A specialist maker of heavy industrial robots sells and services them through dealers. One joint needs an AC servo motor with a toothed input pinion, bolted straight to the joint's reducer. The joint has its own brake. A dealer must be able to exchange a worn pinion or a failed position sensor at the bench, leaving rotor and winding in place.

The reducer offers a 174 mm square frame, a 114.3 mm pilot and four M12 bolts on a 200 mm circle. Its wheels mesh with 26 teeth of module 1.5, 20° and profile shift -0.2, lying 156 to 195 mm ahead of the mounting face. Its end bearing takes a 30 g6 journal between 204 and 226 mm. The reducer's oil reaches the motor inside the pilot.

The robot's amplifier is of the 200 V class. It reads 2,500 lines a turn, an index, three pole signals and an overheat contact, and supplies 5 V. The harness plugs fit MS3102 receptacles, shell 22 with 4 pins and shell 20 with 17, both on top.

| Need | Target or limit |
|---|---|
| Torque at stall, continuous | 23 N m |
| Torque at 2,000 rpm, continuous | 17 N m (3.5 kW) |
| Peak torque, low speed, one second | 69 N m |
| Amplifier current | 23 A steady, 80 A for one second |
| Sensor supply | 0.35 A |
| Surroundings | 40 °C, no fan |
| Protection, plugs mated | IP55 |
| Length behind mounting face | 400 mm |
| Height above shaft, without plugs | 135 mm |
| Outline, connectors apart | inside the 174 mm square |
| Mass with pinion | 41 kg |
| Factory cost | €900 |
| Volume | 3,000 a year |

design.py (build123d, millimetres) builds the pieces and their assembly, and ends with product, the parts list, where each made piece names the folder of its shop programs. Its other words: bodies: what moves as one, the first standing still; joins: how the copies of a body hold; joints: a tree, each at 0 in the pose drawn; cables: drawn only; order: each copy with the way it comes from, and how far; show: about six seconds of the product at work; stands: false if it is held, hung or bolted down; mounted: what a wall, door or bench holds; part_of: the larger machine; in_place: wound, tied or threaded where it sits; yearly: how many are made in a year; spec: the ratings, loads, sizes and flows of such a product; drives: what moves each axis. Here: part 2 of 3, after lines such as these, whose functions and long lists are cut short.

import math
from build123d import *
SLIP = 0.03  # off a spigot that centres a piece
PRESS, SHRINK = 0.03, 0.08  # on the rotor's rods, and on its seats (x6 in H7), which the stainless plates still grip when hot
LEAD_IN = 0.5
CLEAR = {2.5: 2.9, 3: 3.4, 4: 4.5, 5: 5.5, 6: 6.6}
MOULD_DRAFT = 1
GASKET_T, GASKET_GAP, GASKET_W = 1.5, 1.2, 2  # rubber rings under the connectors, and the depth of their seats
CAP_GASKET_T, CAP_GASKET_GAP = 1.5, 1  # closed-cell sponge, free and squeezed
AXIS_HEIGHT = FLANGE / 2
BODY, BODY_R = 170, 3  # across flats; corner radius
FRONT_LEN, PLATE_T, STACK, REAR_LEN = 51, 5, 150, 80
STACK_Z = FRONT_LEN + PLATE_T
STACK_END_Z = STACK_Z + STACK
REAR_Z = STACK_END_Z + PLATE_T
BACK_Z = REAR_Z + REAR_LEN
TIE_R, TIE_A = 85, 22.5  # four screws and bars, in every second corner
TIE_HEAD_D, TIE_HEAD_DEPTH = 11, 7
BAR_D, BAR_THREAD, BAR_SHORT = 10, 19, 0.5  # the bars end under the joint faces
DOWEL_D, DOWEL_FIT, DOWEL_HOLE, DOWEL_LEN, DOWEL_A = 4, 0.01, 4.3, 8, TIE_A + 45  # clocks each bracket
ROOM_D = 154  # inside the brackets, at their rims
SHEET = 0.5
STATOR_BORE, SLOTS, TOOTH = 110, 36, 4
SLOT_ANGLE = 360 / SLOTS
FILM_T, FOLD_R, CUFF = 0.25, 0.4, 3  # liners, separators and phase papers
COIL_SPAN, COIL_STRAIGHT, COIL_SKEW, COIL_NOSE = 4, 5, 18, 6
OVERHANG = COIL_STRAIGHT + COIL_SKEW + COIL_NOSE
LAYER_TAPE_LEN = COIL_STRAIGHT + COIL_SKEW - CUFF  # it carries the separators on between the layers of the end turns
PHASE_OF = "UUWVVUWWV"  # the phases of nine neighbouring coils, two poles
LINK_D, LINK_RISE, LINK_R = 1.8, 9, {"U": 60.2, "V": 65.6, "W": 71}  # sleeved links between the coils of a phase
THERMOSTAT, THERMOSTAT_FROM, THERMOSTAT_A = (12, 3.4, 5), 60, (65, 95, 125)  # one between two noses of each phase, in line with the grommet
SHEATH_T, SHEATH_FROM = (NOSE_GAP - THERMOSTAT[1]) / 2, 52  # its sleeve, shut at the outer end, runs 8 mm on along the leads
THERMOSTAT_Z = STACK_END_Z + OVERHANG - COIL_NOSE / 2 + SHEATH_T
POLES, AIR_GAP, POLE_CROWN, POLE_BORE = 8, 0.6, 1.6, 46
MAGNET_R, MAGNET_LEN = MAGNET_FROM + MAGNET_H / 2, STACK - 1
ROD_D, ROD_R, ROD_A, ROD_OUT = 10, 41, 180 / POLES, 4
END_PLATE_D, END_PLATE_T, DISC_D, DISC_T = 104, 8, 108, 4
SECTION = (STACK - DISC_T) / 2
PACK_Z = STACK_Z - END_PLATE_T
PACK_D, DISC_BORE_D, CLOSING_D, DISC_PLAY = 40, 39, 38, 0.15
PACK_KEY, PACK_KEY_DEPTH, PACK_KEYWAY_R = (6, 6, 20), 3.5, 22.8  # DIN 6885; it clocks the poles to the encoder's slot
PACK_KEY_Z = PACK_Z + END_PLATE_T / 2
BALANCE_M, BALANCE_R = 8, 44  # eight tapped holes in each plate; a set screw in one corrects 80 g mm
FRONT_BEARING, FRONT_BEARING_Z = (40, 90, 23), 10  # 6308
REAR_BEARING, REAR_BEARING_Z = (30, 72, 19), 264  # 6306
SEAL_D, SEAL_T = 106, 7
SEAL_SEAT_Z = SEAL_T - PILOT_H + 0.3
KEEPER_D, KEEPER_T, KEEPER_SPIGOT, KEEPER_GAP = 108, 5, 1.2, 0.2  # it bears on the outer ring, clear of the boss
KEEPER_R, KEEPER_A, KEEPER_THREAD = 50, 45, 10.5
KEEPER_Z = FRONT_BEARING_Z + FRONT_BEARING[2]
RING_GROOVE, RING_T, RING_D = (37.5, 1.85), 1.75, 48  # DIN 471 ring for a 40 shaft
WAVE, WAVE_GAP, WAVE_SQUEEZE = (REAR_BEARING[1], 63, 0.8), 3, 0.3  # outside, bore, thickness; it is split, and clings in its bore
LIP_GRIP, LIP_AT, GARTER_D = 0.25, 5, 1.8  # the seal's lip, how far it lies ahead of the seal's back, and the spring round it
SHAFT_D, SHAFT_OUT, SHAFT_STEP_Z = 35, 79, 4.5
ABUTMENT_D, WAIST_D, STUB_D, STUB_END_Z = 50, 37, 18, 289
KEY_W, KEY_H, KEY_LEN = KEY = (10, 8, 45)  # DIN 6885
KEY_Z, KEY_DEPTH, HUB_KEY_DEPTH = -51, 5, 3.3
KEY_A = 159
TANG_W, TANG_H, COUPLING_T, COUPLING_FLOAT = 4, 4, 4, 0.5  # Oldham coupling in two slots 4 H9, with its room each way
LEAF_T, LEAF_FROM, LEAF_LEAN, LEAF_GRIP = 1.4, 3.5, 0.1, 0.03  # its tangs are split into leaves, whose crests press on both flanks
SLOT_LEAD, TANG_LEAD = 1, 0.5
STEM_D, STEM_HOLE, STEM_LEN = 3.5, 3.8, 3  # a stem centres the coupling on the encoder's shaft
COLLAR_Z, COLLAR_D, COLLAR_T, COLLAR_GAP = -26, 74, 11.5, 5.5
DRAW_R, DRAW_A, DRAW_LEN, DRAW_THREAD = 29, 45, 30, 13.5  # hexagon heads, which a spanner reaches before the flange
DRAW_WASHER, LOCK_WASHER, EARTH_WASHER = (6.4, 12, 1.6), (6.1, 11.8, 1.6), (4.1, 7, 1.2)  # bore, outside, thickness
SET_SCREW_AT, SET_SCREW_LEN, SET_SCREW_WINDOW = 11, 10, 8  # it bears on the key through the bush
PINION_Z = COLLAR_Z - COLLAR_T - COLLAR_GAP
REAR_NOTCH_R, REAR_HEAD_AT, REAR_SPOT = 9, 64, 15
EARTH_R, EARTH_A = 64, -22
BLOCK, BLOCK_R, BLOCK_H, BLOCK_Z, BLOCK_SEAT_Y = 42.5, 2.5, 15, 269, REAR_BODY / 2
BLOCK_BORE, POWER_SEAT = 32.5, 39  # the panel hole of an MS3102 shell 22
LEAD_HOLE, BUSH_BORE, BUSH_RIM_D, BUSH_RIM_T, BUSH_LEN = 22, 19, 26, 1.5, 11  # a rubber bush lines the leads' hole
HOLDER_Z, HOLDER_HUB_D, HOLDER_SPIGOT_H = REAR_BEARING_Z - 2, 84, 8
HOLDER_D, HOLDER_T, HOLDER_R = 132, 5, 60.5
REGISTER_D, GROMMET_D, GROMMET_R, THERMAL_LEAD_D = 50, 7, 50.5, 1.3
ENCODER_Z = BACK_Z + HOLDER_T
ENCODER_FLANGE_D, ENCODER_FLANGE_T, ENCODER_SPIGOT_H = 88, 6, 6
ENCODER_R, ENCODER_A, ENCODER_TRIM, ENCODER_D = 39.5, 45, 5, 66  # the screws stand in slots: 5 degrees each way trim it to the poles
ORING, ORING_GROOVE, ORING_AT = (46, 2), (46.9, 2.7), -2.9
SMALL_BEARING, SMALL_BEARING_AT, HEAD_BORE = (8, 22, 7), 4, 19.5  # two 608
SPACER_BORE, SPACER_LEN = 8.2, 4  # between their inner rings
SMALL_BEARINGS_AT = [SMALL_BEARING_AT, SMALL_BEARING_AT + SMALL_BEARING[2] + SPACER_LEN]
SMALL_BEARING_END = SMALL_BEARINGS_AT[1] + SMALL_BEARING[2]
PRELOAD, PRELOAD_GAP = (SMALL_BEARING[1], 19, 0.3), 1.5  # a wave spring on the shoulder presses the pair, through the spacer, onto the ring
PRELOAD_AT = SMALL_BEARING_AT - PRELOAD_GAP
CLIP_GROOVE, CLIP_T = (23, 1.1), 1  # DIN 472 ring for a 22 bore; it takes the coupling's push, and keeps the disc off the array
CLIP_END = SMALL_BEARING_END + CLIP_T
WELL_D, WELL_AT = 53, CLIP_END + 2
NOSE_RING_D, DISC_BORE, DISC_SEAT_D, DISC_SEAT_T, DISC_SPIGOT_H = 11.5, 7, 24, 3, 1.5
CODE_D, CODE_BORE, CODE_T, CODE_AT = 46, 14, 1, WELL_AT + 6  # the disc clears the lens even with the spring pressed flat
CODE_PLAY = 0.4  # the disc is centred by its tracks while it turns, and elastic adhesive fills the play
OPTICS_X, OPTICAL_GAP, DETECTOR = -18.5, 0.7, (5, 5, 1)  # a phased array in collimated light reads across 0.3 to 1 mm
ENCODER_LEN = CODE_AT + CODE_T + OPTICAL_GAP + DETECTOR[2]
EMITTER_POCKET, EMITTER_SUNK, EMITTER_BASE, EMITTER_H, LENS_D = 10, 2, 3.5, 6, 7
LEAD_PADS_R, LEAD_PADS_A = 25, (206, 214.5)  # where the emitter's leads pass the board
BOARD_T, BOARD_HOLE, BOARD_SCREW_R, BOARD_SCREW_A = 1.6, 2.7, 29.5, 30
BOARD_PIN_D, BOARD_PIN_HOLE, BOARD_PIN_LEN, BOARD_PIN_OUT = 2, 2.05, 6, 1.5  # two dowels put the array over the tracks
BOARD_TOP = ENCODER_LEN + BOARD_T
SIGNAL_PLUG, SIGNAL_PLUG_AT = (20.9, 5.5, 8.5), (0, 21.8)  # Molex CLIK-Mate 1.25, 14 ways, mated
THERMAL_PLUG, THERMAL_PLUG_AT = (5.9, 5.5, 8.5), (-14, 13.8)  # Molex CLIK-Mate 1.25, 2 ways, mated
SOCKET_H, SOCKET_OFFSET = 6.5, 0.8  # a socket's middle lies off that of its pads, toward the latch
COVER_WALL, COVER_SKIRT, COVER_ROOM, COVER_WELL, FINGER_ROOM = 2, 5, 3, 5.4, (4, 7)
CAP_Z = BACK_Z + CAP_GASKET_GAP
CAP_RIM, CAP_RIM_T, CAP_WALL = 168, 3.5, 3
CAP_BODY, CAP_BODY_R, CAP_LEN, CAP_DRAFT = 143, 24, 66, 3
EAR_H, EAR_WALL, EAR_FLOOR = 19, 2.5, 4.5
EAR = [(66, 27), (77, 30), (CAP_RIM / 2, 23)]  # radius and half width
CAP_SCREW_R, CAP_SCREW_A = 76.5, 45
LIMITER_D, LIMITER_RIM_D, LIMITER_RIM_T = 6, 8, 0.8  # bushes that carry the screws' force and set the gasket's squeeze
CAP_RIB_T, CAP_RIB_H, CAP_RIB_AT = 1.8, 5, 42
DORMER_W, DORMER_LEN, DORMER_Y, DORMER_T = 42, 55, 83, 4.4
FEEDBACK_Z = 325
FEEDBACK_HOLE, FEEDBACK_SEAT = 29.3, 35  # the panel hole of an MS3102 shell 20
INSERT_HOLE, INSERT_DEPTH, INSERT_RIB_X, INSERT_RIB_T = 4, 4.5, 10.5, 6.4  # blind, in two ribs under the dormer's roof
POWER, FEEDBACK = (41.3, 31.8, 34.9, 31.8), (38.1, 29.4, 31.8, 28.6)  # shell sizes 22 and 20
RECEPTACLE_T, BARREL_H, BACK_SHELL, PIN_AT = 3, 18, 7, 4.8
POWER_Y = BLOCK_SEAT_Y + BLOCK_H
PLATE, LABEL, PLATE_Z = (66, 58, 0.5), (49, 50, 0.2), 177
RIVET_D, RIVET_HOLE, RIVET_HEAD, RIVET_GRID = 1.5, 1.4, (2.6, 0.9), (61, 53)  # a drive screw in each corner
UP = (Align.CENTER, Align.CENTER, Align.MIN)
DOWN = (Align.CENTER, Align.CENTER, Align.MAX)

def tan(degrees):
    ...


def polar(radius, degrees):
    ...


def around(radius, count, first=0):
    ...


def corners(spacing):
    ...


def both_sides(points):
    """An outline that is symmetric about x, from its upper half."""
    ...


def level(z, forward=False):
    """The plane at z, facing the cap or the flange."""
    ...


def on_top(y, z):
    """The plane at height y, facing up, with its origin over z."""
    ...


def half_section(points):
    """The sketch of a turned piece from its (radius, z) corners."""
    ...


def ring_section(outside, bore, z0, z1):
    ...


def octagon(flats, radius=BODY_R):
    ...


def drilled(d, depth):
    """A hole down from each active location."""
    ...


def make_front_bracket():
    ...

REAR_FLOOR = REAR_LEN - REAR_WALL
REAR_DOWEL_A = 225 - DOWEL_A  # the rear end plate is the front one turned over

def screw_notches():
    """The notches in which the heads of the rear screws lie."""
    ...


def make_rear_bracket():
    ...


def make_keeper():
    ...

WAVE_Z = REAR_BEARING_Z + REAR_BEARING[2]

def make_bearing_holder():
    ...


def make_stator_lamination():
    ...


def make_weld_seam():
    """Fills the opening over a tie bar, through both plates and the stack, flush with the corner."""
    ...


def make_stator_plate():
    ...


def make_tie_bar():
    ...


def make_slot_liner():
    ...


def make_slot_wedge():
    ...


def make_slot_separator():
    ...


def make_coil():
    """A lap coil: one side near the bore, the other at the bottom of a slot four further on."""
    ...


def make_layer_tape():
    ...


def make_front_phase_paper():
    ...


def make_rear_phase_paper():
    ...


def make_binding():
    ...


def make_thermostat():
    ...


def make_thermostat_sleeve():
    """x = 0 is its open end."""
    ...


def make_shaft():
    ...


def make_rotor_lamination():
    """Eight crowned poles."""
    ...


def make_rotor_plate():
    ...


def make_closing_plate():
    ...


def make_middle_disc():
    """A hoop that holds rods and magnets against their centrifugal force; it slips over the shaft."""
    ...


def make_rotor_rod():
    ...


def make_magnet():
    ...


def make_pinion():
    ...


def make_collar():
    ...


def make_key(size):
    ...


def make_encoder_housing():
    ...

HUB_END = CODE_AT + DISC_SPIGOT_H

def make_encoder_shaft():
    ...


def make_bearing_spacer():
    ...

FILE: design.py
DISC_HUB_OUTSIDE = [((CODE_BORE - CODE_PLAY) / 2 - 0.3, HUB_END), ((CODE_BORE - CODE_PLAY) / 2, HUB_END - 0.3), ((CODE_BORE - CODE_PLAY) / 2, CODE_AT),
                    (DISC_SEAT_D / 2, CODE_AT), (DISC_SEAT_D / 2, CODE_AT - DISC_SEAT_T),
                    (NOSE_RING_D / 2, CODE_AT - DISC_SEAT_T), (NOSE_RING_D / 2, SMALL_BEARING_END)]


def make_disc_hub():
    with BuildPart() as part:
        revolve(half_section([*DISC_HUB_OUTSIDE, (DISC_BORE / 2, SMALL_BEARING_END), (DISC_BORE / 2, HUB_END)]), Axis.Z)
    return part.part


def make_code_disc():
    with BuildPart() as part:
        revolve(ring_section(CODE_D, CODE_BORE, 0, CODE_T), Axis.Z)
    return part.part


def make_encoder_board():
    with BuildPart() as part:
        with BuildSketch():
            Circle(ENCODER_D / 2)
            with PolarLocations(BOARD_SCREW_R, 3, BOARD_SCREW_A):
                Circle(BOARD_HOLE / 2, mode=Mode.SUBTRACT)
            with PolarLocations(BOARD_SCREW_R, 2):
                Circle(BOARD_PIN_HOLE / 2, mode=Mode.SUBTRACT)
        extrude(amount=BOARD_T)
    return part.part


def cover_room():
    """Inside the encoder cover; z = 0 is the top of the board."""
    with BuildPart() as part:
        with BuildSketch(level(-COVER_SKIRT)):
            Circle(ENCODER_D / 2 + 0.35)
        extrude(amount=COVER_SKIRT + COVER_ROOM, taper=MOULD_DRAFT)
        with PolarLocations(BOARD_SCREW_R, 3, BOARD_SCREW_A):
            Cone(COVER_WELL / 2 + 1.5, COVER_WELL / 2 + 1.7, COVER_ROOM, align=UP, mode=Mode.SUBTRACT)
    return part.part


def make_encoder_cover():
    top = COVER_ROOM + COVER_WALL
    with BuildPart() as part:
        with BuildSketch(level(-COVER_SKIRT)):
            Circle(ENCODER_D / 2 + 0.35 + COVER_WALL)
        extrude(amount=COVER_SKIRT + top, taper=MOULD_DRAFT)
        fillet(part.edges().group_by(Axis.Z)[-1], 1)
        add(cover_room(), mode=Mode.SUBTRACT)
        with Locations(level(COVER_WALL)), PolarLocations(BOARD_SCREW_R, 3, BOARD_SCREW_A):
            Cone(COVER_WELL / 2, COVER_WELL / 2 + 0.1, COVER_ROOM, align=UP, mode=Mode.SUBTRACT)
            drilled(CLEAR[2.5], COVER_WALL)
        for plug, at in ((SIGNAL_PLUG, SIGNAL_PLUG_AT), (THERMAL_PLUG, THERMAL_PLUG_AT)):
            with BuildSketch(level(top)), Locations(at):
                RectangleRounded(plug[0] + FINGER_ROOM[0], plug[1] + FINGER_ROOM[1], 1.5)
            extrude(amount=-COVER_WALL, taper=MOULD_DRAFT, mode=Mode.SUBTRACT)
    return part.part


def make_coupling():
    """Each tang is four leaves, which lean out and spring against the slot: it slides, and has no backlash."""
    root, crest = COUPLING_T / 2 - COUPLING_FLOAT, TANG_W / 2 + LEAF_GRIP
    reach, foot = root + TANG_H, crest - LEAF_LEAN
    leaf = [(foot - LEAF_T, root), (foot, root), (crest, reach - TANG_LEAD), (crest - TANG_LEAD, reach), (crest - LEAF_T, reach)]
    with BuildPart() as part:
        Cylinder(STUB_D / 2, 2 * root)
        for plane, way in ((Plane.XZ, -1), (Plane.YZ, 1)):
            for start in (LEAF_FROM, -STUB_D / 2):
                with BuildSketch(plane.offset(start)):
                    Polygon(*((x, way * z) for x, z in leaf[::way]), align=None)
                    mirror(about=Plane.YZ)
                extrude(amount=STUB_D / 2 - LEAF_FROM, dir=plane.z_dir)
        Cylinder(STUB_D / 2, STUB_D, mode=Mode.INTERSECT)
        Cylinder(STEM_D / 2, reach + STEM_LEN, align=UP)
        chamfer(part.edges().group_by(Axis.Z)[-1], TANG_LEAD)
    return part.part


def make_emitter():
    with BuildPart() as part:
        Cylinder((EMITTER_POCKET - 2 * SLIP) / 2, EMITTER_BASE, align=UP)
        Cylinder(LENS_D / 2, EMITTER_H, align=UP)
        fillet(part.edges().group_by(Axis.Z)[-1], 2)
    return part.part


def make_photodiode_array():
    with BuildPart() as part:
        Box(*DETECTOR, align=UP)
    return part.part


def make_plug(size):
    """A board socket with its keyed plug."""
    with BuildPart() as part:
        Box(size[0], size[1], SOCKET_H, align=UP)
        Box(size[0] - 1.2, size[1] - 1.2, size[2], align=UP)
        with Locations((0, size[1] / 2 - 0.4, 0)):
            Box(2.5, 0.8, size[2] - 0.8, align=UP)
    return part.part


# ---------------------------------------------------------------- cap and connectors

def cap_shell(inset):
    """The eight-sided hood with the dormer for the receptacle: its outside, or its inside at an inset of one wall."""
    with BuildPart() as part:
        with BuildSketch():
            add(octagon(CAP_BODY - 2 * inset, CAP_BODY_R - inset))
        extrude(amount=CAP_LEN - inset, taper=CAP_DRAFT)
        fillet(part.edges().group_by(Axis.Z)[-1], 5 - inset)
        top = DORMER_Y - DORMER_T if inset else DORMER_Y + 2
        with BuildSketch(), Locations((0, top + 0.5)):
            Rectangle(DORMER_W - 2 * inset, 25, align=(Align.CENTER, Align.MAX))
        extrude(amount=DORMER_LEN - inset, taper=MOULD_DRAFT)
        with Locations(on_top(DORMER_Y, 0)):
            Box(BODY, BODY, 5, align=UP, mode=Mode.SUBTRACT)
    return part.part


def cap_room():
    with BuildPart() as part:
        add(cap_shell(CAP_WALL))
        with BuildSketch(level(CAP_LEN - CAP_WALL)):  # ribs
            with PolarLocations(CAP_RIB_AT, 4):
                Rectangle(CAP_RIB_T, CAP_BODY)
        extrude(amount=-CAP_RIB_H, taper=MOULD_DRAFT, mode=Mode.SUBTRACT)
        with BuildSketch(level(DORMER_LEN - CAP_WALL)):
            with Locations((INSERT_RIB_X, DORMER_Y - INSERT_RIB_T)):
                Rectangle(DORMER_W / 2, INSERT_RIB_T, align=Align.MIN)
            mirror(about=Plane.YZ)
        extrude(amount=CAP_WALL - DORMER_LEN, taper=MOULD_DRAFT / 2, mode=Mode.SUBTRACT)
    return part.part


def make_cap():
    pocket = [(CAP_BODY / 2 + 0.6, EAR[0][1] - 1.5), (EAR[1][0] - 0.7, EAR[1][1] - 3), (EAR[2][0] - EAR_WALL, EAR[2][1] - 1.2)]
    with BuildPart() as part:
        with BuildSketch():
            add(octagon(CAP_RIM))
        extrude(amount=CAP_RIM_T, taper=MOULD_DRAFT)
        with BuildSketch(), PolarLocations(0, 4, CAP_SCREW_A):
            Polygon(*both_sides(EAR), align=None)
        extrude(amount=EAR_H, taper=MOULD_DRAFT)
        add(cap_shell(0))
        add(cap_room(), mode=Mode.SUBTRACT)
        with BuildSketch(level(EAR_H)), PolarLocations(0, 4, CAP_SCREW_A):
            Polygon(*both_sides(pocket), align=None)
        extrude(amount=EAR_FLOOR - EAR_H, taper=MOULD_DRAFT, mode=Mode.SUBTRACT)
        with Locations(level(EAR_FLOOR)), PolarLocations(CAP_SCREW_R, 4, CAP_SCREW_A):
            drilled(LIMITER_D, EAR_FLOOR)
        with Locations(on_top(DORMER_Y, FEEDBACK_Z - CAP_Z)):
            Cone(FEEDBACK_HOLE / 2, FEEDBACK_HOLE / 2 + 0.2, INSERT_RIB_T + 1, align=DOWN, mode=Mode.SUBTRACT)
            drilled(FEEDBACK_SEAT, GASKET_GAP)
            with Locations(*corners(FEEDBACK[1])):
                drilled(INSERT_HOLE, INSERT_DEPTH)
    return part.part


def make_cap_gasket():
    with BuildPart() as part:
        with BuildSketch():
            add(octagon(CAP_RIM - 1))
            add(screw_notches(), mode=Mode.SUBTRACT)
            Circle(HOLDER_D / 2 + 1, mode=Mode.SUBTRACT)
            with PolarLocations(CAP_SCREW_R, 4, CAP_SCREW_A):
                Circle(LIMITER_D / 2 + 0.2, mode=Mode.SUBTRACT)
        extrude(amount=CAP_GASKET_T)
    return part.part


def make_connector_block():
    with BuildPart() as part:
        with BuildSketch():
            RectangleRounded(BLOCK, BLOCK, BLOCK_R)
        extrude(amount=BLOCK_H)
        chamfer(part.edges().group_by(Axis.Z)[-1], LEAD_IN)
        with Locations(level(BLOCK_H)):
            drilled(BLOCK_BORE, BLOCK_H)
            with Locations(*corners(POWER[1])):
                drilled(CLEAR[3], BLOCK_H)
        with Locations(level(BLOCK_H), level(0, forward=True)):  # metal meets metal round each gasket, which earths the block
            drilled(POWER_SEAT, GASKET_GAP)
    return part.part


def connector_gasket(seat):
    with BuildPart() as part:
        with BuildSketch():
            Circle(seat / 2 - 0.5)
            Circle(seat / 2 - 0.5 - GASKET_W, mode=Mode.SUBTRACT)
        extrude(amount=GASKET_T)
    return part.part


def make_power_gasket():
    return connector_gasket(POWER_SEAT)


def make_feedback_gasket():
    return connector_gasket(FEEDBACK_SEAT)


def make_receptacle(shell, pins, pin_d):
    flange, spacing, thread, back = shell
    top, pitch = RECEPTACLE_T + BARREL_H, 25.4 / 18
    crests = [(thread / 2 - 0.6 * (k % 2), top - 1 - k * pitch / 2) for k in range(21)]
    with BuildPart() as part:
        with BuildSketch():
            RectangleRounded(flange, flange, 4.5)
            with Locations(*corners(spacing)):
                Circle(3.1 / 2, mode=Mode.SUBTRACT)
        extrude(amount=RECEPTACLE_T)
        revolve(half_section([(0, -BACK_SHELL), (0, RECEPTACLE_T + 2), (thread / 2 - 2.5, RECEPTACLE_T + 2), (thread / 2 - 2.5, top),
                              (thread / 2 - 1, top), *crests, (thread / 2, 0), (back / 2, 0), (back / 2, -BACK_SHELL)]), Axis.Z)
        with Locations((0, thread / 2 - 2.8, RECEPTACLE_T)):  # key
            Box(2.4, 2, BARREL_H - 2, align=UP)
        with Locations(level(-BACK_SHELL - 2)), Locations(*pins):
            Cylinder(pin_d / 2, BACK_SHELL + top - 2, align=UP)
    return part.part


def make_rating_plate():
    with BuildPart() as part:
        with BuildSketch():
            RectangleRounded(*PLATE[:2], 2)
            with GridLocations(*RIVET_GRID, 2, 2):
                Circle(RIVET_HOLE / 2, mode=Mode.SUBTRACT)
        extrude(amount=PLATE[2])
    return part.part


def make_label():
    with BuildPart() as part:
        with BuildSketch():
            RectangleRounded(*LABEL[:2], 1)
        extrude(amount=LABEL[2])
    return part.part


# ---------------------------------------------------------------- bought parts

def make_inner_ring(size):
    bore, outside, width = size
    with BuildPart() as part:
        revolve(ring_section(bore + 0.32 * (outside - bore), bore, 0, width), Axis.Z)
        chamfer(part.edges().filter_by(GeomType.CIRCLE).sort_by(SortBy.RADIUS)[:2], width / 25)
        with Locations(level(width / 2)):
            Torus((outside + bore) / 4, 0.15 * (outside - bore), mode=Mode.SUBTRACT)
    return part.part


def make_outer_ring(size):
    bore, outside, width = size
    inside, land = bore + 0.32 * (outside - bore) + 0.5, outside - 0.28 * (outside - bore)
    with BuildPart() as part:
        revolve(ring_section(outside, land, 0, width), Axis.Z)
        chamfer(part.edges().filter_by(GeomType.CIRCLE).sort_by(SortBy.RADIUS)[-2:], width / 25)
        for z in (0.05 * width, 0.89 * width):
            revolve(ring_section(land, inside, z, z + 0.06 * width), Axis.Z)
        with Locations(level(width / 2)):
            Torus((outside + bore) / 4, 0.15 * (outside - bore) - 0.03)
    return part.part


def make_shaft_seal():
    """Rubber over a stepped steel case; z = 0 is its back. Groove, garter spring and the lip's steep flank face the reducer's oil."""
    r, lip, face = SEAL_D / 2 + 0.1, SHAFT_D / 2 - LIP_GRIP, -SEAL_T
    front = [(r - 0.5, 0), (r, -1), (r, face + 0.5), (r - 0.5, face), (42.5, face), (41.5, face + 1), (33, face + 1), (32, face), (25.5, face)]
    groove = [(24, -2.4), (lip + 3, -2.4), (lip + 2.5, -3.2), (lip + 2.5, face + 0.8)]
    oil_lip = [(lip + 1.2, face + 0.8), (lip, -LIP_AT), (lip + 1.2, -2.2)]
    dust_lip = [(lip + 1.2, -1.7), (lip + 0.15, -0.7), (lip + 0.6, -0.3)]
    back = [(27, -0.3), (27, -2.6), (r - 3, -2.6), (r - 3, 0)]
    with BuildPart() as part:
        revolve(half_section(front + groove + oil_lip + dust_lip + back), Axis.Z)
        with Locations(level(0.4 - LIP_AT)):
            Torus(lip + 3, GARTER_D / 2)
        for radius, z in ((45.5, face), (35.5, face + 1)):  # marks of the pins that hold the case in the mould
            with Locations(level(z)), PolarLocations(radius, 12, 12):
                Box(3, 1.2, 0.6, mode=Mode.SUBTRACT)
    return part.part


def make_snap_ring(outside, bore, thickness, gap):
    with BuildPart() as part:
        revolve(ring_section(outside, bore, 0, thickness), Axis.Z)
        Box(outside, gap, thickness, align=(Align.MIN, Align.CENTER, Align.MIN), mode=Mode.SUBTRACT)
    return part.part


def make_wave_washer(size, gap):
    """Three waves, split in a trough."""
    outside, bore, thickness = size
    rise, steps, start, sweep = (gap + WAVE_SQUEEZE - thickness) / 2, 18, 65, 175
    with BuildPart() as part:
        for half in (start, start + sweep):
            for a in (half + sweep * k / steps for k in range(steps + 1)):
                z = gap / 2 + rise * math.cos(math.radians(3 * a))
                with BuildSketch(Plane((*polar((outside + bore) / 4, a), z), x_dir=(*polar(1, a), 0), z_dir=(*polar(1, a + 90), 0))):
                    Rectangle((outside - bore) / 2, thickness)
            loft(ruled=True)
    return part.part


def make_oring():
    with BuildPart() as part:
        Torus(sum(ORING) / 2, ORING[1] / 2)
    return part.part


def make_grommet():
    """Slit along one side: it closes round the leads once their plug has passed the hole."""
    bore, body, end = THERMAL_LEAD_D, GROMMET_D / 2 + 0.15, -HOLDER_T - HOLDER_SPIGOT_H
    with BuildPart() as part:
        revolve(half_section([(bore, 2), (body + 1.4, 2), (body + 1.4, 0), (body, 0), (body, end), (body + 0.5, end),
                              (body - 0.7, end - 2.5), (bore, end - 2.5)]), Axis.Z)
        Box(GROMMET_D, 0.1, -3 * end, align=(Align.MIN, Align.CENTER, Align.CENTER), mode=Mode.SUBTRACT)
    return part.part


def make_lead_bush():
    body = LEAD_HOLE / 2 + 0.15
    with BuildPart() as part:
        revolve(half_section([(BUSH_BORE / 2, BUSH_RIM_T), (BUSH_RIM_D / 2, BUSH_RIM_T), (BUSH_RIM_D / 2, 0), (body, 0),
                              (body, 1 - BUSH_LEN), (body - LEAD_IN, -BUSH_LEN), (BUSH_BORE / 2, -BUSH_LEN)]), Axis.Z)
    return part.part

def make_plate_rivet():
    head, height = RIVET_HEAD
    with BuildPart() as part:
        Cylinder(head / 2, height, align=UP)
        fillet(part.edges().group_by(Axis.Z)[-1], height - 0.1)
        Cylinder(RIVET_D / 2, PLATE[2], align=DOWN)
    return part.part


def make_limiter():
    with BuildPart() as part:
        revolve(ring_section(LIMITER_D + PRESS, CLEAR[4], -EAR_FLOOR - CAP_GASKET_GAP, 0), Axis.Z)
        revolve(ring_section(LIMITER_RIM_D, CLEAR[4], 0, LIMITER_RIM_T), Axis.Z)
    return part.part


LUG_T, LUG_REACH = 0.8, 12


def make_earth_lug():
    with BuildPart() as part:
        with BuildSketch():
            Circle(4)
            Rectangle(LUG_REACH, 4, align=(Align.MIN, Align.CENTER))
            Circle(4.3 / 2, mode=Mode.SUBTRACT)
        extrude(amount=LUG_T)
        with BuildSketch(Plane.YZ.offset(LUG_REACH / 2)), Locations((0, 2.6)):
            Circle(2.4)
        extrude(amount=LUG_REACH / 2)
    return part.part


def make_cap_screw(m, length):
    head, key = {2.5: (4.5, 2), 3: (5.5, 2.5), 4: (7, 3), 5: (8.5, 4), 6: (10, 5)}[m]
    with BuildPart() as part:
        Cylinder(head / 2, m, align=UP)
        Cylinder(m / 2, length, align=DOWN)
        chamfer(part.edges().group_by(Axis.Z)[0] + part.edges().group_by(Axis.Z)[-1], m / 10)
        with BuildSketch(level(m)):
            RegularPolygon(key / 2, 6, major_radius=False)
        extrude(amount=-0.55 * m, mode=Mode.SUBTRACT)
    return part.part


def make_draw_screw():
    with BuildPart() as part:
        with BuildSketch():
            RegularPolygon(10 / 2, 6, major_radius=False)
        extrude(amount=4)
        revolve(half_section([(5, 4), (6, 4), (6, 4 - tan(30))]), Axis.Z, mode=Mode.SUBTRACT)
        Cylinder(6 / 2, DRAW_LEN, align=DOWN)
        chamfer(part.edges().group_by(Axis.Z)[0], 0.6)
    return part.part


def make_pan_screw(length):
    with BuildPart() as part:
        Cylinder(5.6 / 2, 2.4, align=UP)
        fillet(part.edges().group_by(Axis.Z)[-1], 1.3)
        Cylinder(3 / 2, length, align=DOWN)
        with Locations(level(2.4)), PolarLocations(0, 2, 0, 180):
            Box(3, 0.7, 1.4, align=DOWN, mode=Mode.SUBTRACT)
    return part.part


def make_set_screw(m, length):
    with BuildPart() as part:
        Cylinder(m / 2, length, align=DOWN)
        chamfer(part.edges().group_by(Axis.Z)[0], m / 10)
        with BuildSketch():
            RegularPolygon(m / 4, 6, major_radius=False)
        extrude(amount=-3.5, mode=Mode.SUBTRACT)
    return part.part


def make_washer(size):
    bore, outside, thickness = size
    with BuildPart() as part:
        revolve(ring_section(outside, bore, 0, thickness), Axis.Z)
    return part.part


def make_dowel(d, length):
    with BuildPart() as part:
        Cylinder((d + DOWEL_FIT) / 2, length, align=UP)
        chamfer(part.edges().filter_by(GeomType.CIRCLE), d / 10)
    return part.part


def make_insert():
    with BuildPart() as part:
        revolve(ring_section(INSERT_HOLE, 3, -4, 0), Axis.Z)
    return part.part


# ---------------------------------------------------------------- assembly

MOTOR = Plane((0, 0, AXIS_HEIGHT), x_dir=(-1, 0, 0), z_dir=(0, 1, 0))
STATOR_SHEETS, SECTION_SHEETS = round(STACK / SHEET), round(SECTION / SHEET)
PAPERS_AFTER = [k for k in range(SLOTS) if PHASE_OF[k % len(PHASE_OF)] != PHASE_OF[(k + 1) % len(PHASE_OF)]]  # the last coil of each phase group
FORWARD, SIDEWAYS = Rot(180, 0, 0), Rot(0, 90, 0)


def at(z, turn=0, radius=0):
    """A place at station z, turned about the shaft and moved out from it."""
    return MOTOR.location * Pos(0, 0, z) * Rot(0, 0, turn) * Pos(radius, 0, 0)


def circle_of(z, radius, count, first=0):
    return [at(z, first + 360 * k / count, radius) for k in range(count)]


def above(y, z, x=0, along=0):
    """A place on top of the motor, facing up."""
    return MOTOR.location * on_top(y, z).location * Pos(x, along, 0)


def point(x, y, z):
    return list(MOTOR.from_local_coords((x, y, z)))


if __name__ == "__main__":
    stator_lamination, rotor_lamination = make_stator_lamination(), make_rotor_lamination()
    stator_plate, tie_bar, weld_seam, dowel = make_stator_plate(), make_tie_bar(), make_weld_seam(), make_dowel(DOWEL_D, DOWEL_LEN)
    liner, wedge, coil, binding = make_slot_liner(), make_slot_wedge(), make_coil(), make_binding()
    separator, layer_tape, front_paper, rear_paper = make_slot_separator(), make_layer_tape(), make_front_phase_paper(), make_rear_phase_paper()
    thermostat, thermostat_sleeve = make_thermostat(), make_thermostat_sleeve()
    rod, magnet, balance_screw = make_rotor_rod(), make_magnet(), make_set_screw(BALANCE_M, END_PLATE_T)
    board_pin, rivet = make_dowel(BOARD_PIN_D, BOARD_PIN_LEN), make_plate_rivet()
    small_inner, small_outer = make_inner_ring(SMALL_BEARING), make_outer_ring(SMALL_BEARING)
    power_gasket, insert, lock_washer = make_power_gasket(), make_insert(), make_washer(LOCK_WASHER)
    limiter, draw_washer = make_limiter(), make_washer(DRAW_WASHER)
    front_screw, rear_screw, draw_screw = make_cap_screw(6, 60), make_cap_screw(6, 80), make_draw_screw()
    keeper_screw, holder_screw, m4_screw, cover_screw = make_cap_screw(4, 14), make_cap_screw(5, 14), make_cap_screw(4, 12), make_cap_screw(2.5, 10)
    power_screw, feedback_screw = make_pan_screw(25), make_pan_screw(6)
    sheets_z = [STACK_Z + section + k * SHEET for section in (0, SECTION + DISC_T) for k in range(SECTION_SHEETS)]
    lug = at(REAR_Z + REAR_FLOOR, EARTH_A, EARTH_R) * FORWARD
    squeeze = (GASKET_T - GASKET_GAP) / 2

    assembly = Compound(children=[
        at(0) * make_front_bracket(),  # Front bracket-1
        at(REAR_Z) * make_rear_bracket(),  # Rear bracket-1
        at(FRONT_LEN) * stator_plate,  # Stator plate-1
        at(REAR_Z, 225) * FORWARD * stator_plate,  # Stator plate-2
        *[at(STACK_Z + k * SHEET) * stator_lamination for k in range(STATOR_SHEETS)],  # Stator lamination
        *[place * tie_bar for place in circle_of(FRONT_LEN + BAR_SHORT, TIE_R, 4, TIE_A)],  # Tie bar
        *[place * weld_seam for place in circle_of(FRONT_LEN, 0, 4, TIE_A)],  # Weld seam
        at(FRONT_LEN - DOWEL_LEN / 2, DOWEL_A, TIE_R) * dowel,  # Dowel-1
        at(REAR_Z - DOWEL_LEN / 2, REAR_DOWEL_A, TIE_R) * dowel,  # Dowel-2
        *[place * liner for place in circle_of(STACK_Z - CUFF, 0, SLOTS)],  # Slot liner
        *[place * coil for place in circle_of(STACK_Z, 0, SLOTS)],  # Coil
        *[place * wedge for place in circle_of(STACK_Z - CUFF, 0, SLOTS)],  # Slot wedge
        *[place * separator for place in circle_of(STACK_Z - COIL_STRAIGHT, 0, SLOTS)],  # Slot separator
        *[at(z) * layer_tape for z in (STACK_Z - CUFF - LAYER_TAPE_LEN, STACK_END_Z + CUFF)],  # Layer tape
        *[at(STACK_Z - OVERHANG + COIL_NOSE, (k + 0.5) * SLOT_ANGLE) * front_paper for k in PAPERS_AFTER],  # Front phase paper
        *[at(STACK_END_Z + OVERHANG - COIL_NOSE, (k + 0.5) * SLOT_ANGLE) * rear_paper for k in PAPERS_AFTER],  # Rear phase paper
        at(STACK_Z - OVERHANG + COIL_NOSE / 2) * binding,  # Binding-1
        at(STACK_END_Z + OVERHANG - COIL_NOSE / 2) * binding,  # Binding-2
        *[at(THERMOSTAT_Z, turn, SHEATH_FROM) * thermostat_sleeve for turn in THERMOSTAT_A],  # Thermostat sleeve
        *[at(THERMOSTAT_Z, turn, THERMOSTAT_FROM) * thermostat for turn in THERMOSTAT_A],  # Thermostat
        *[place * FORWARD * front_screw for place in circle_of(TIE_HEAD_DEPTH, TIE_R, 4, TIE_A)],  # Front screw
        *[place * rear_screw for place in circle_of(REAR_Z + REAR_HEAD_AT, TIE_R, 4, TIE_A)],  # Rear screw
        lug * Rot(0, 0, -90) * make_earth_lug(),  # Earth lug-1
        lug * Pos(0, 0, LUG_T) * make_washer(EARTH_WASHER),  # Earth washer-1
        lug * Pos(0, 0, LUG_T + EARTH_WASHER[2]) * make_cap_screw(4, 10),  # Earth screw-1

        at(0, KEY_A) * make_shaft(),  # Shaft-1
        at(PACK_KEY_Z, KEY_A, PACK_D / 2 - PACK_KEY_DEPTH) * make_key(PACK_KEY),  # Rotor key-1
        at(PACK_Z, KEY_A) * make_rotor_plate(),  # Rotor plate-1
        at(STACK_END_Z, KEY_A) * make_closing_plate(),  # Closing plate-1
        at(PACK_Z, KEY_A + ROD_A, BALANCE_R) * FORWARD * balance_screw,  # Balance screw-1
        at(STACK_END_Z + END_PLATE_T, KEY_A + ROD_A + 180, BALANCE_R) * balance_screw,  # Balance screw-2
        at(STACK_Z + SECTION, KEY_A) * make_middle_disc(),  # Middle disc-1
        *[at(z, KEY_A - ROD_A) * rotor_lamination for z in sheets_z],  # Rotor lamination
        *[place * rod for place in circle_of(PACK_Z - ROD_OUT, ROD_R, POLES, KEY_A)],  # Rotor rod
        *[place * magnet for place in circle_of(STACK_Z + STACK / 2, MAGNET_R, POLES, KEY_A - ROD_A)],  # Magnet

        at(FRONT_BEARING_Z) * make_inner_ring(FRONT_BEARING),  # Front bearing inner-1
        at(FRONT_BEARING_Z) * make_outer_ring(FRONT_BEARING),  # Front bearing outer-1
        at(FRONT_BEARING_Z - RING_T) * make_snap_ring(RING_D, RING_GROOVE[0], RING_T, 5),  # Snap ring-1
        at(KEEPER_Z) * make_keeper(),  # Keeper-1
        *[place * keeper_screw for place in circle_of(KEEPER_Z + KEEPER_SPIGOT + KEEPER_T, KEEPER_R, 4, KEEPER_A)],  # Keeper screw
        at(SEAL_SEAT_Z) * make_shaft_seal(),  # Shaft seal-1
        at(REAR_BEARING_Z) * make_inner_ring(REAR_BEARING),  # Rear bearing inner-1
        at(REAR_BEARING_Z) * make_outer_ring(REAR_BEARING),  # Rear bearing outer-1
        at(WAVE_Z) * make_wave_washer(WAVE, WAVE_GAP),  # Wave washer-1
        at(HOLDER_Z) * make_bearing_holder(),  # Bearing holder-1
        *[place * holder_screw for place in circle_of(ENCODER_Z, HOLDER_R, 4)],  # Holder screw
        at(ENCODER_Z, 90, GROMMET_R) * make_grommet(),  # Grommet-1

        at(STUB_END_Z + COUPLING_T / 2, KEY_A) * make_coupling(),  # Coupling-1
        at(ENCODER_Z) * make_encoder_housing(),  # Encoder housing-1
        at(ENCODER_Z + ORING_AT) * make_oring(),  # O-ring-1
        *[at(ENCODER_Z + z) * small_inner for z in SMALL_BEARINGS_AT],  # Encoder bearing inner
        *[at(ENCODER_Z + z) * small_outer for z in SMALL_BEARINGS_AT],  # Encoder bearing outer
        at(ENCODER_Z + SMALL_BEARINGS_AT[1] - SPACER_LEN) * make_bearing_spacer(),  # Bearing spacer-1
        at(ENCODER_Z + PRELOAD_AT) * make_wave_washer(PRELOAD, PRELOAD_GAP),  # Preload spring-1
        at(ENCODER_Z + CLIP_END - CLIP_T, 60) * make_snap_ring(CLIP_GROOVE[0], 18.5, CLIP_T, 5),  # Bore ring-1
        at(ENCODER_Z, KEY_A) * make_encoder_shaft(),  # Encoder shaft-1
        at(ENCODER_Z) * make_disc_hub(),  # Disc hub-1
        at(ENCODER_Z + CODE_AT) * make_code_disc(),  # Code disc-1
        at(ENCODER_Z + WELL_AT - EMITTER_SUNK, 0, OPTICS_X) * make_emitter(),  # Emitter-1
        *[place * board_pin for place in circle_of(ENCODER_Z + ENCODER_LEN + BOARD_PIN_OUT - BOARD_PIN_LEN, BOARD_SCREW_R, 2)],  # Board pin
        at(ENCODER_Z + ENCODER_LEN) * make_encoder_board(),  # Encoder board-1
        at(ENCODER_Z + ENCODER_LEN, 0, OPTICS_X) * FORWARD * make_photodiode_array(),  # Photodiode array-1
        at(ENCODER_Z + BOARD_TOP) * Pos(*SIGNAL_PLUG_AT) * make_plug(SIGNAL_PLUG),  # Signal plug-1
        at(ENCODER_Z + BOARD_TOP) * Pos(*THERMAL_PLUG_AT) * make_plug(THERMAL_PLUG),  # Thermostat plug-1
        at(ENCODER_Z + BOARD_TOP) * make_encoder_cover(),  # Encoder cover-1
        *[place * cover_screw for place in circle_of(ENCODER_Z + BOARD_TOP + COVER_WALL, BOARD_SCREW_R, 3, BOARD_SCREW_A)],  # Cover screw
        *[place * m4_screw for place in circle_of(ENCODER_Z + ENCODER_FLANGE_T, ENCODER_R, 4, ENCODER_A)],  # Encoder screw

        at(BACK_Z - (CAP_GASKET_T - CAP_GASKET_GAP) / 2) * make_cap_gasket(),  # Cap gasket-1
        at(CAP_Z) * make_cap(),  # Cap-1
        *[place * limiter for place in circle_of(CAP_Z + EAR_FLOOR, CAP_SCREW_R, 4, CAP_SCREW_A)],  # Limiter
        *[place * m4_screw for place in circle_of(CAP_Z + EAR_FLOOR + LIMITER_RIM_T, CAP_SCREW_R, 4, CAP_SCREW_A)],  # Cap screw
        *[above(DORMER_Y, FEEDBACK_Z, *xy) * insert for xy in corners(FEEDBACK[1])],  # Insert
        above(DORMER_Y - GASKET_GAP - squeeze, FEEDBACK_Z) * make_feedback_gasket(),  # Feedback gasket-1
        above(DORMER_Y, FEEDBACK_Z) * make_receptacle(FEEDBACK, around(9.5, 12) + around(4.5, 5), 1.6),  # Feedback receptacle-1
        *[above(DORMER_Y + RECEPTACLE_T, FEEDBACK_Z, *xy) * feedback_screw for xy in corners(FEEDBACK[1])],  # Feedback screw
        above(BLOCK_SEAT_Y, BLOCK_Z) * make_lead_bush(),  # Lead bush-1
        above(BLOCK_SEAT_Y - squeeze, BLOCK_Z) * power_gasket,  # Power gasket-1
        above(BLOCK_SEAT_Y, BLOCK_Z) * make_connector_block(),  # Connector block-1
        above(POWER_Y - GASKET_GAP - squeeze, BLOCK_Z) * power_gasket,  # Power gasket-2
        above(POWER_Y, BLOCK_Z) * make_receptacle(POWER, corners(2 * PIN_AT), 3.6),  # Power receptacle-1
        *[above(POWER_Y + RECEPTACLE_T, BLOCK_Z, *xy) * power_screw for xy in corners(POWER[1])],  # Power screw
        above(BODY / 2, PLATE_Z) * make_rating_plate(),  # Rating plate-1
        above(BODY / 2 + PLATE[2], PLATE_Z) * make_label(),  # Label-1
        *[above(BODY / 2 + PLATE[2], PLATE_Z) * place * rivet for place in GridLocations(*RIVET_GRID, 2, 2)],  # Plate rivet

        at(KEY_Z, KEY_A, SHAFT_D / 2 - KEY_DEPTH) * make_key(KEY),  # Key-1
        at(COLLAR_Z, KEY_A) * make_collar(),  # Collar-1
        at(PINION_Z, KEY_A) * make_pinion(),  # Pinion-1
        *[place * draw_washer for place in circle_of(COLLAR_Z, DRAW_R, 4, KEY_A + DRAW_A)],  # Draw washer
        *[place * lock_washer for place in circle_of(COLLAR_Z + DRAW_WASHER[2], DRAW_R, 4, KEY_A + DRAW_A)],  # Lock washer
        *[place * draw_screw for place in circle_of(COLLAR_Z + DRAW_WASHER[2] + LOCK_WASHER[2], DRAW_R, 4, KEY_A + DRAW_A)],  # Draw screw
        at(PINION_Z - SET_SCREW_AT, KEY_A, SHAFT_D / 2 - KEY_DEPTH + KEY_H + SET_SCREW_LEN) * SIDEWAYS * make_set_screw(6, SET_SCREW_LEN),  # Set screw-1
    ])


def copies(name, count):
    return [f"{name}-{k + 1}" for k in range(count)]


def put(names, way, travel):
    return {"put": [names] if isinstance(names, str) else names, "from": way, "travel": travel}


def made(material, finish, **more):
    return {"material": material, "finish": finish, **more}


def bought(name, material, finish, grams, **more):
    return {"bought": name, "material": material, "finish": finish, "grams": grams, **more}


def screw(size):
    """A socket screw, set with thread locker like every other screw but the earth's."""
    return {"bought": f"ISO4762 {size}", "finish": "blackened steel"}


def cable(d, colour, *through):
    """A lead through (x, y, z) points of the motor, each with its heading."""
    return {"d": d, "finish": f"{colour} rubber",
            "through": [["frame", point(*p), list(MOTOR.from_local_coords(way) - MOTOR.origin)] for p, way in through]}


def coil_link(k):
    """The link from the rear nose of coil k to that of the next coil of its phase."""
    phase = PHASE_OF[k % len(PHASE_OF)]
    span = next(n for n in range(1, SLOTS) if PHASE_OF[(k + n) % len(PHASE_OF)] == phase)
    start, end, radius = k * SLOT_ANGLE, (k + span) * SLOT_ANGLE, LINK_R[phase]
    bend = math.degrees(LINK_RISE / radius)
    crest = [on_arc(radius, a, NOSES_Z + LINK_RISE, 1) for a in (start + bend, end - bend)] if span > 1 else []
    return cable(LINK_D, "white", ((*polar(radius, start), NOSES_Z), TO_CAP), *crest, ((*polar(radius, end), NOSES_Z), TO_FLANGE))


def on_arc(radius, degrees, z, way):
    """A point of a lead that runs round the rotor, with its heading."""
    return (*polar(radius, degrees), z), (*polar(way, degrees + 90), 0)


def from_cup(x, dz):
    """The points of a lead from its crimped contact down through the bush in the bracket's wall."""
    return [((x, y, BLOCK_Z + dz), FALLING) for y in (CUPS_Y, ROOM_D / 2)]


def phase_lead(colour, x, dz, radius, nose):
    """A lead to a coil's nose, in a loop that lets the receptacle be lifted out."""
    way, bend = (1 if nose >= 90 else -1), 3 * LEAD_D
    turn, out_z, step = 90 + way * LOOP_A, LOOP_Z + 2 * bend, way * math.degrees(bend / radius)
    return cable(LEAD_D, colour, *from_cup(x, dz), on_arc(radius, 90 + 2 * step, out_z, way), on_arc(radius, turn, out_z, way),
                 ((*polar(radius, turn + step), LOOP_Z + bend), TO_FLANGE), on_arc(radius, turn, LOOP_Z, -way),
                 on_arc(radius, nose + step, LOOP_Z, -way), ((*polar(radius, nose), NOSES_Z), TO_FLANGE))


def radial(degrees):
    """The way out from the shaft, in the product's frame."""
    return list(MOTOR.from_local_coords((*polar(1, degrees), 0)) - MOTOR.origin)


def at_thermostat(degrees, side, way):
    """The points of a lead that leaves a thermostat through its sleeve (way -1) or enters it (way 1)."""
    z = THERMOSTAT_Z + side * THERMOSTAT[2] / 4
    return [((*polar(r, degrees), z), (*polar(way, degrees), 0)) for r in (SHEATH_FROM, THERMOSTAT_FROM)][::way]


def thermostat_link(start, end):
    return cable(THERMAL_LEAD_D, "white", *at_thermostat(start, -1, -1), on_arc(SHEATH_FROM - 8, (start + end) / 2, THERMOSTAT_Z, 1), *at_thermostat(end, 1, 1))


def thermostat_lead(degrees, side):
    """From an end of the chain of thermostats through the grommet to the board's plug; its free run is too short to reach the shaft."""
    x, bend = side * THERMAL_LEAD_D / 2, 4 * THERMAL_LEAD_D
    return cable(THERMAL_LEAD_D, "white", *at_thermostat(degrees, side, -1),
                 ((*polar(SHEATH_FROM - bend, degrees), THERMOSTAT_Z + side * THERMOSTAT[2] / 4 + bend), TO_CAP),
                 ((x, GROMMET_R, HOLDER_Z + 8), TO_CAP), ((x, GROMMET_R, ENCODER_Z + 4), TO_CAP), ((THERMAL_PLUG_AT[0] + x, 42, PLUGS_Z), TO_CAP),
                 ((THERMAL_PLUG_AT[0] + x, THERMAL_PLUG_AT[1], PLUGS_Z), TO_FLANGE))


AHEAD, BEHIND, OVER = [0, -1, 0], [0, 1, 0], [0, 0, 1]
KEY_WAY = radial(KEY_A)
BLACK, RED, LAMINATE = "#2b2d32 paint", "#d4202c plastic", "#e6dcc0 plastic"
STATOR_STACK, ROTOR_STACK = copies("Stator lamination", STATOR_SHEETS), copies("Rotor lamination", 2 * SECTION_SHEETS)
LINERS, COILS, WEDGES, SEPARATORS = (copies(name, SLOTS) for name in ("Slot liner", "Coil", "Slot wedge", "Slot separator"))
FRONT_PAPERS, REAR_PAPERS = (copies(f"{end} phase paper", len(PAPERS_AFTER)) for end in ("Front", "Rear"))
THERMOSTATS, SHEATHS = copies("Thermostat", 3), copies("Thermostat sleeve", 3)
END_PLATES = ["Rotor plate-1", "Closing plate-1"]
PACK_LAYERS = [END_PLATES[0], *ROTOR_STACK[:SECTION_SHEETS], "Middle disc-1", *ROTOR_STACK[SECTION_SHEETS:], END_PLATES[1]]
RODS, MAGNETS = copies("Rotor rod", POLES), copies("Magnet", POLES)
NOSES_Z, CUPS_Y = STACK_END_Z + OVERHANG, POWER_Y - BACK_SHELL - 2
LEAD_D, LOOP_A, LOOP_Z = 3.6, 52, NOSES_Z + 14
PLUGS_Z = ENCODER_Z + BOARD_TOP + SIGNAL_PLUG[2]
LUG_END = tuple(Vector(*polar(EARTH_R, EARTH_A), REAR_Z + REAR_FLOOR - 2.6) + polar(LUG_REACH, EARTH_A + 90))
TO_CAP, TO_FLANGE, RISING, FALLING = (0, 0, 1), (0, 0, -1), (0, 1, 0), (0, -1, 0)

MADE = {
    "Front bracket": made("aluminium A356", "#66686c paint"),
    "Rear bracket": made("aluminium A356", BLACK, inside="aluminium"),
    "Stator lamination": made("electrical steel M400-50A", BLACK),
    "Stator plate": made("mild steel S235", BLACK),
    "Tie bar": made("structural steel S355", "steel"),
    "Slot liner": made("PET", LAMINATE),
    "Slot wedge": made("PET", LAMINATE, flexible=True),
    "Slot separator": made("PET", LAMINATE, flexible=True),
    "Front phase paper": made("PET", LAMINATE, flexible=True),
    "Rear phase paper": made("PET", LAMINATE, flexible=True),
    "Shaft": made("steel C45", "steel"),
    "Rotor lamination": made("electrical steel M400-50A", "steel"),
    "Rotor plate": made("stainless steel 304", "stainless steel"),
    "Closing plate": made("stainless steel 304", "stainless steel"),
    "Middle disc": made("stainless steel 304", "stainless steel"),
    "Rotor rod": made("steel C45", "steel"),
    "Keeper": made("mild steel S235", "blackened steel"),
    "Bearing holder": made("steel C45", "blackened steel"),
    "Pinion": made("case-hardening steel 16MnCr5", "steel"),
    "Collar": made("steel C45", "steel"),
    "Encoder housing": made("aluminium 6061-T6", "aluminium"),
    "Encoder shaft": made("stainless steel 303", "stainless steel"),
    "Bearing spacer": made("stainless steel 303", "stainless steel"),
    "Disc hub": made("stainless steel 430", "stainless steel"),  # it grows with heat nearly as the glass does
    "Encoder board": made("FR4", "green plastic"),
    "Encoder cover": made("PBT-GF30", "black plastic"),
    "Cap": made("PBT-GF30", RED),
    "Cap gasket": made("foam", "black rubber"),
    "Connector block": made("aluminium 6061-T6", BLACK),
    "Power gasket": made("rubber NBR", "black rubber"),
    "Feedback gasket": made("rubber NBR", "black rubber"),
    "Rating plate": made("aluminium 5052-H32", BLACK),
    "Label": made("PET", "#f2e51e plastic"),
}

product = {
    "name": "AC servo motor, 23 N m, with robot input pinion",
    "yearly": 3000,
    "pieces": {
        **{name: {"folder": name.lower().replace(" ", "_"), **piece} for name, piece in MADE.items()},
        "Weld seam": bought("welding wire ER70S-6, as laid", "mild steel S235", BLACK, 6),
        "Coil": bought("enamelled copper wire 0.85, grade 2, class 200: 12 turns of 4 strands, 11.5 A", "copper", "copper", 111),
        "Layer tape": bought("aramid insulating tape 20 x 0.25, class F, one turn with a lap", "fabric", LAMINATE, 2),
        "Binding": bought("glass lacing tape 5 x 0.4, two turns", "fabric", "#e8dfc0 plastic", 3),
        "Thermostat": bought("bimetal thermostat 130 C, normally closed, 250 V 2.5 A, with double-insulated leads", "steel", "zinc steel", 2),
        "Thermostat sleeve": bought("aramid-polyester shrink cap, two plies, reinforced insulation 4 kV, 180 C", "fabric", "white plastic", 0.3),
        "Magnet": bought("ferrite block magnet Y40, 0.44 T, ground to 149 x 27.5 x 12", "ferrite", "#3a3a3c plastic", 241),
        # all four bearings are filled with polyurea grease for 150 C; the three at the hot rear end have steel shields, which don't rub
        "Front bearing inner": bought("ball bearing 6308-2RS C3, polyurea grease", "bearing steel 100Cr6", "steel", 190),
        "Front bearing outer": bought("ball bearing 6308-2RS C3, polyurea grease", "bearing steel 100Cr6", "steel", 440),
        "Rear bearing inner": bought("ball bearing 6306-2Z C3, polyurea grease", "bearing steel 100Cr6", "steel", 105),
        "Rear bearing outer": bought("ball bearing 6306-2Z C3, polyurea grease", "bearing steel 100Cr6", "steel", 245),
        "Encoder bearing inner": {"bought": "BEARING 608"},
        "Encoder bearing outer": {"bought": "BEARING 608"},
        "Snap ring": bought("circlip DIN 471 40 x 1.75", "spring steel", "blackened steel", 6, flexible=True),
        "Bore ring": bought("circlip DIN 472 22 x 1", "spring steel", "blackened steel", 1, flexible=True),
        "Wave washer": bought("split wave spring washer for a 72 bore, 0.8 thick, 150 N at 3 high", "spring steel", "blackened steel", 6, flexible=True),
        "Preload spring": bought("split wave spring washer for a 22 bore, 19 inside, 0.3 thick, 25 N at 1.5 high", "spring steel", "blackened steel", 0.3, flexible=True),
        "Shaft seal": bought("rotary shaft lip seal 35 x 106 x 7, NBR on a steel case, with garter spring and dust lip", "rubber NBR", "black rubber", 85),
        "O-ring": {"bought": f"ORING {ORING[0]}x{ORING[1]}", "material": "rubber FKM"},
        "Grommet": bought("slit barbed grommet for a 7 hole and two 1.3 leads", "silicone", "black rubber", 1),
        "Lead bush": bought("sleeve grommet for a 22 hole, 19 bore", "silicone", "black rubber", 2),
        "Coupling": bought("backlash-free Oldham coupling disc 18 with split tangs and centring stem, for 150 C", "PPS-GF40", "black plastic", 2),
        "Code disc": bought("glass code disc 46, 2500 lines with index and three pole tracks", "glass", "clear", 4),
        "Emitter": bought("point-source infrared LED 850 nm with collimating lens, 1.5 V 50 mA, rated 125 C", "glass", "black plastic", 1),
        "Photodiode array": bought("phased photodiode array with amplifiers, comparators and LED control, 6 channels, 5 V, rated 120 C", "glass", "black plastic", 0.1),
        "Signal plug": bought("Molex CLIK-Mate 1.25 socket 502382-1470 and keyed plug 502380-1400, 14 ways, 1 A, rated -40 to 105 C", "PA6-GF30", "white plastic", 1),
        "Thermostat plug": bought("Molex CLIK-Mate 1.25 socket 502382-0270 and keyed plug 502380-0200, 2 ways, 1 A, rated -40 to 105 C", "PA6-GF30", "white plastic", 0.3),
        "Power receptacle": bought("receptacle MS3102E22-22P with removable crimp contacts, 4 pins, 500 V 46 A", "aluminium", "#7d858c paint", 55),
        "Feedback receptacle": bought("receptacle MS3102E20-29P, 17 pins, 13 A", "aluminium", "#7b7d6e paint", 42),
        "Earth lug": bought("ring terminal M4 for 4 mm2", "copper", "tin", 1.3),
        "Key": bought("parallel key DIN 6885 A 10 x 8 x 45", "steel C45", "steel", 27),
        "Rotor key": bought("parallel key DIN 6885 A 6 x 6 x 20", "steel C45", "steel", 5.3),
        "Draw washer": {"bought": "ISO7089 M6", "finish": "zinc steel"},
        "Lock washer": bought("spring lock washer DIN 127 M6", "spring steel", "zinc steel", 0.9),
        "Earth washer": bought("spring lock washer DIN 7980 M4", "spring steel", "zinc steel", 0.2),
        "Limiter": bought("knurled compression limiter with flange, M4 x 5.5", "brass", "brass", 0.8),
        "Dowel": {"bought": f"ISO2338 {DOWEL_D}x{DOWEL_LEN}"},
        "Board pin": {"bought": f"ISO2338 {BOARD_PIN_D}x{BOARD_PIN_LEN}"},
        "Plate rivet": bought("round-head drive screw, type U, 1.5 x 3", "steel", "zinc steel", 0.05),
        "Balance screw": {"bought": f"ISO4026 M{BALANCE_M}x{END_PLATE_T}", "finish": "blackened steel"},
        "Insert": {"bought": "INSERT M3x4"},
        "Set screw": {"bought": f"ISO4026 M6x{SET_SCREW_LEN}", "finish": "blackened steel"},
        "Front screw": screw("M6x60"),
        "Rear screw": screw("M6x80"),
        "Draw screw": {"bought": f"ISO4017 M6x{DRAW_LEN}", "finish": "zinc steel"},
        "Keeper screw": screw("M4x14"),
        "Holder screw": screw("M5x14"),
        "Earth screw": {"bought": "ISO4762 M4x10", "finish": "zinc steel"},
        "Encoder screw": screw("M4x12"),
        "Cap screw": screw("M4x12"),
        "Cover screw": screw("M2.5x10"),
        "Power screw": {"bought": "ISO7045 M3x25", "finish": "zinc steel"},

        "Feedback screw": {"bought": "ISO7045 M3x6", "finish": "zinc steel"},
    },
    "bodies": {
        "frame": ["Front bracket-1"],
        "rotor": ["Shaft-1", "Rotor key-1", *END_PLATES, "Middle disc-1", *ROTOR_STACK, *RODS, *MAGNETS, *copies("Balance screw", 2),
                  "Front bearing inner-1", "Rear bearing inner-1", "Snap ring-1", "Coupling-1", "Encoder shaft-1",
                  *copies("Encoder bearing inner", 2), "Bearing spacer-1", "Disc hub-1", "Code disc-1",
                  "Key-1", "Collar-1", "Pinion-1", *copies("Draw washer", 4), *copies("Lock washer", 4), *copies("Draw screw", 4), "Set screw-1"],
    },
    "joins": [
        *[[sheet, "Tie bar-1", "weld"] for sheet in STATOR_STACK],
        *[[seam, bar, "weld"] for seam, bar in zip(copies("Weld seam", 4), copies("Tie bar", 4))],
        *[[seam, plate, "weld"] for seam in copies("Weld seam", 4) for plate in copies("Stator plate", 2)],
        ["Dowel-1", "Stator plate-1", "press"], ["Dowel-2", "Stator plate-2", "press"],
        *[[liner, STATOR_STACK[0], "glue"] for liner in LINERS],
        *[[channel, liner, "glue"] for channels in (WEDGES, SEPARATORS) for channel, liner in zip(channels, LINERS)],
        *[[coil, LINERS[(k + COIL_SPAN // 2) % SLOTS], "glue"] for k, coil in enumerate(COILS)],
        *[[paper, COILS[k], "glue"] for papers in (FRONT_PAPERS, REAR_PAPERS) for paper, k in zip(papers, PAPERS_AFTER)],
        *[[tape, SEPARATORS[0], "glue"] for tape in copies("Layer tape", 2)], *[[tape, "Coil-1", "glue"] for tape in copies("Binding", 2)],
        *[[sheath, COILS[int(turn // SLOT_ANGLE)], "glue"] for sheath, turn in zip(SHEATHS, THERMOSTAT_A)],
        *[[thermostat, sheath, "glue"] for thermostat, sheath in zip(THERMOSTATS, SHEATHS)],
        *[[plate, "Shaft-1", "press"] for plate in END_PLATES],
        *[[rod, plate, "press"] for rod in RODS for plate in END_PLATES],
        *[[magnet, ROTOR_STACK[SECTION_SHEETS], "glue"] for magnet in MAGNETS],
        *[[layer, next_layer, "glue"] for layer, next_layer in zip(PACK_LAYERS, PACK_LAYERS[1:])],
        ["Front bearing inner-1", "Shaft-1", "press"], ["Rear bearing inner-1", "Shaft-1", "press"], ["Snap ring-1", "Shaft-1", "snap"],
        ["Shaft seal-1", "Front bracket-1", "press"], ["Grommet-1", "Bearing holder-1", "press"], ["Lead bush-1", "Rear bracket-1", "press"],
        # encoder: the disc is centred under a microscope and bonded with its index in line with the shaft's slot
        *[[ring, "Encoder shaft-1", "press"] for ring in copies("Encoder bearing inner", 2)], ["Disc hub-1", "Encoder shaft-1", "glue"],
        ["Bore ring-1", "Encoder housing-1", "snap"], ["Code disc-1", "Disc hub-1", "glue"], ["Emitter-1", "Encoder housing-1", "glue"],
        *[[pin, "Encoder housing-1", "press"] for pin in copies("Board pin", 2)],
        *[[part, "Encoder board-1", "solder"] for part in ("Photodiode array-1", "Signal plug-1", "Thermostat plug-1")],
        *[[insert, "Cap-1", "press"] for insert in (*copies("Insert", 4), *copies("Limiter", 4))],  # knurled and set hot
        ["Rating plate-1", STATOR_STACK[round((PLATE_Z - STACK_Z) / SHEET)], "glue"], ["Label-1", "Rating plate-1", "glue"],
        *[[rivet, "Rating plate-1", "press"] for rivet in copies("Plate rivet", 4)],
        # liquid sealant closes both bracket joints, and is not drawn
    ],
    "joints": [{"name": "shaft", "type": "hinge", "on": "frame", "moves": "rotor", "at": point(0, 0, FRONT_BEARING_Z), "axis": BEHIND}],
    # 72 turns a phase, 0.124 ohm cold, link 0.147 Wb: 151 V between lines at 2,000 rpm.
    # At 40 C, on a reducer that draws 3 W/K from the flange, 23 N m take 22.6 A and lose 260 W. The winding then stands at 115 C,
    # the magnets at 104 C and the encoder at 94 C. When a thermostat opens, at 130 C, the slots are at 145 C and the encoder at 104 C.
    # The peak takes 80 A, advanced by 25 degrees. Both torques hold at low speed; at 2,000 rpm it is rated 17 N m
    "drives": [{"joint": "shaft", "by": ["Coil-1", "Magnet-1"], "rated": 23, "peak": 69, "speed": 2000 * 6, "brake": False}],
    # Power: the cabinet's amplifier gives U, V and W, up to 200 V, 23 A steady and 80 A for a second, at the power receptacle.
    #   Three 4 mm2 leads run to the top of the winding. Links chain each phase's coils in two paths of six, down both sides
    #   to the star at the bottom. The earth lead runs to its lug on the rear bracket.
    # Signal: the amplifier gives 5 V, up to 0.35 A, at the feedback receptacle; the encoder takes 0.11 A. One loom runs to the signal plug of the encoder board,
    #   The fuses and the stop circuit, which cuts the amplifier and puts resistors across the phases, are in the cabinet.
    "cables": [
        phase_lead("red", -PIN_AT, PIN_AT, 68.3, 90), phase_lead("white", -PIN_AT, -PIN_AT, 62.5, 120), phase_lead("black", PIN_AT, -PIN_AT, 63, 60),
        *[coil_link(k) for k in range(SLOTS)],
        *[cable(3, "white", ((*polar(radius, nose), NOSES_Z), TO_CAP), ((*polar(radius, 270), NOSES_Z), TO_FLANGE)) for nose, radius in ((240, 62.9), (300, 68.3))],
        cable(LEAD_D, "green", *from_cup(PIN_AT, PIN_AT), on_arc(68, 68, BLOCK_Z + 2, -1), on_arc(68, 22, LOOP_Z, -1), (LUG_END, (*polar(1, EARTH_A - 90), 0))),
        *[thermostat_link(*pair) for pair in zip(THERMOSTAT_A, THERMOSTAT_A[1:])],
        thermostat_lead(THERMOSTAT_A[0], 1), thermostat_lead(THERMOSTAT_A[-1], -1),
        # the loom lies once round the encoder, so that the cap lifts far enough to unplug it
        cable(3.5, "grey", ((*SIGNAL_PLUG_AT, PLUGS_Z), TO_CAP), ((0, 10, PLUGS_Z + 11), FALLING), ((0, -22, PLUGS_Z + 11), FALLING),
              on_arc(50, -60, PLUGS_Z + 4, 1), on_arc(50, 0, FEEDBACK_Z, 1), on_arc(52, 60, FEEDBACK_Z, 1), ((0, DORMER_Y - BACK_SHELL, FEEDBACK_Z), RISING)),
        *[cable(0.8, colour, ((OPTICS_X + x, -EMITTER_POCKET / 2 + 0.2, ENCODER_Z + WELL_AT + 0.8), FALLING), ((*polar(LEAD_PADS_R, turn), ENCODER_Z + ENCODER_LEN), TO_CAP))
          for colour, x, turn in zip(("black", "red"), (-1, 1), LEAD_PADS_A)],
    ],
    "order": [
        put("Stator plate-1", BEHIND, 10),
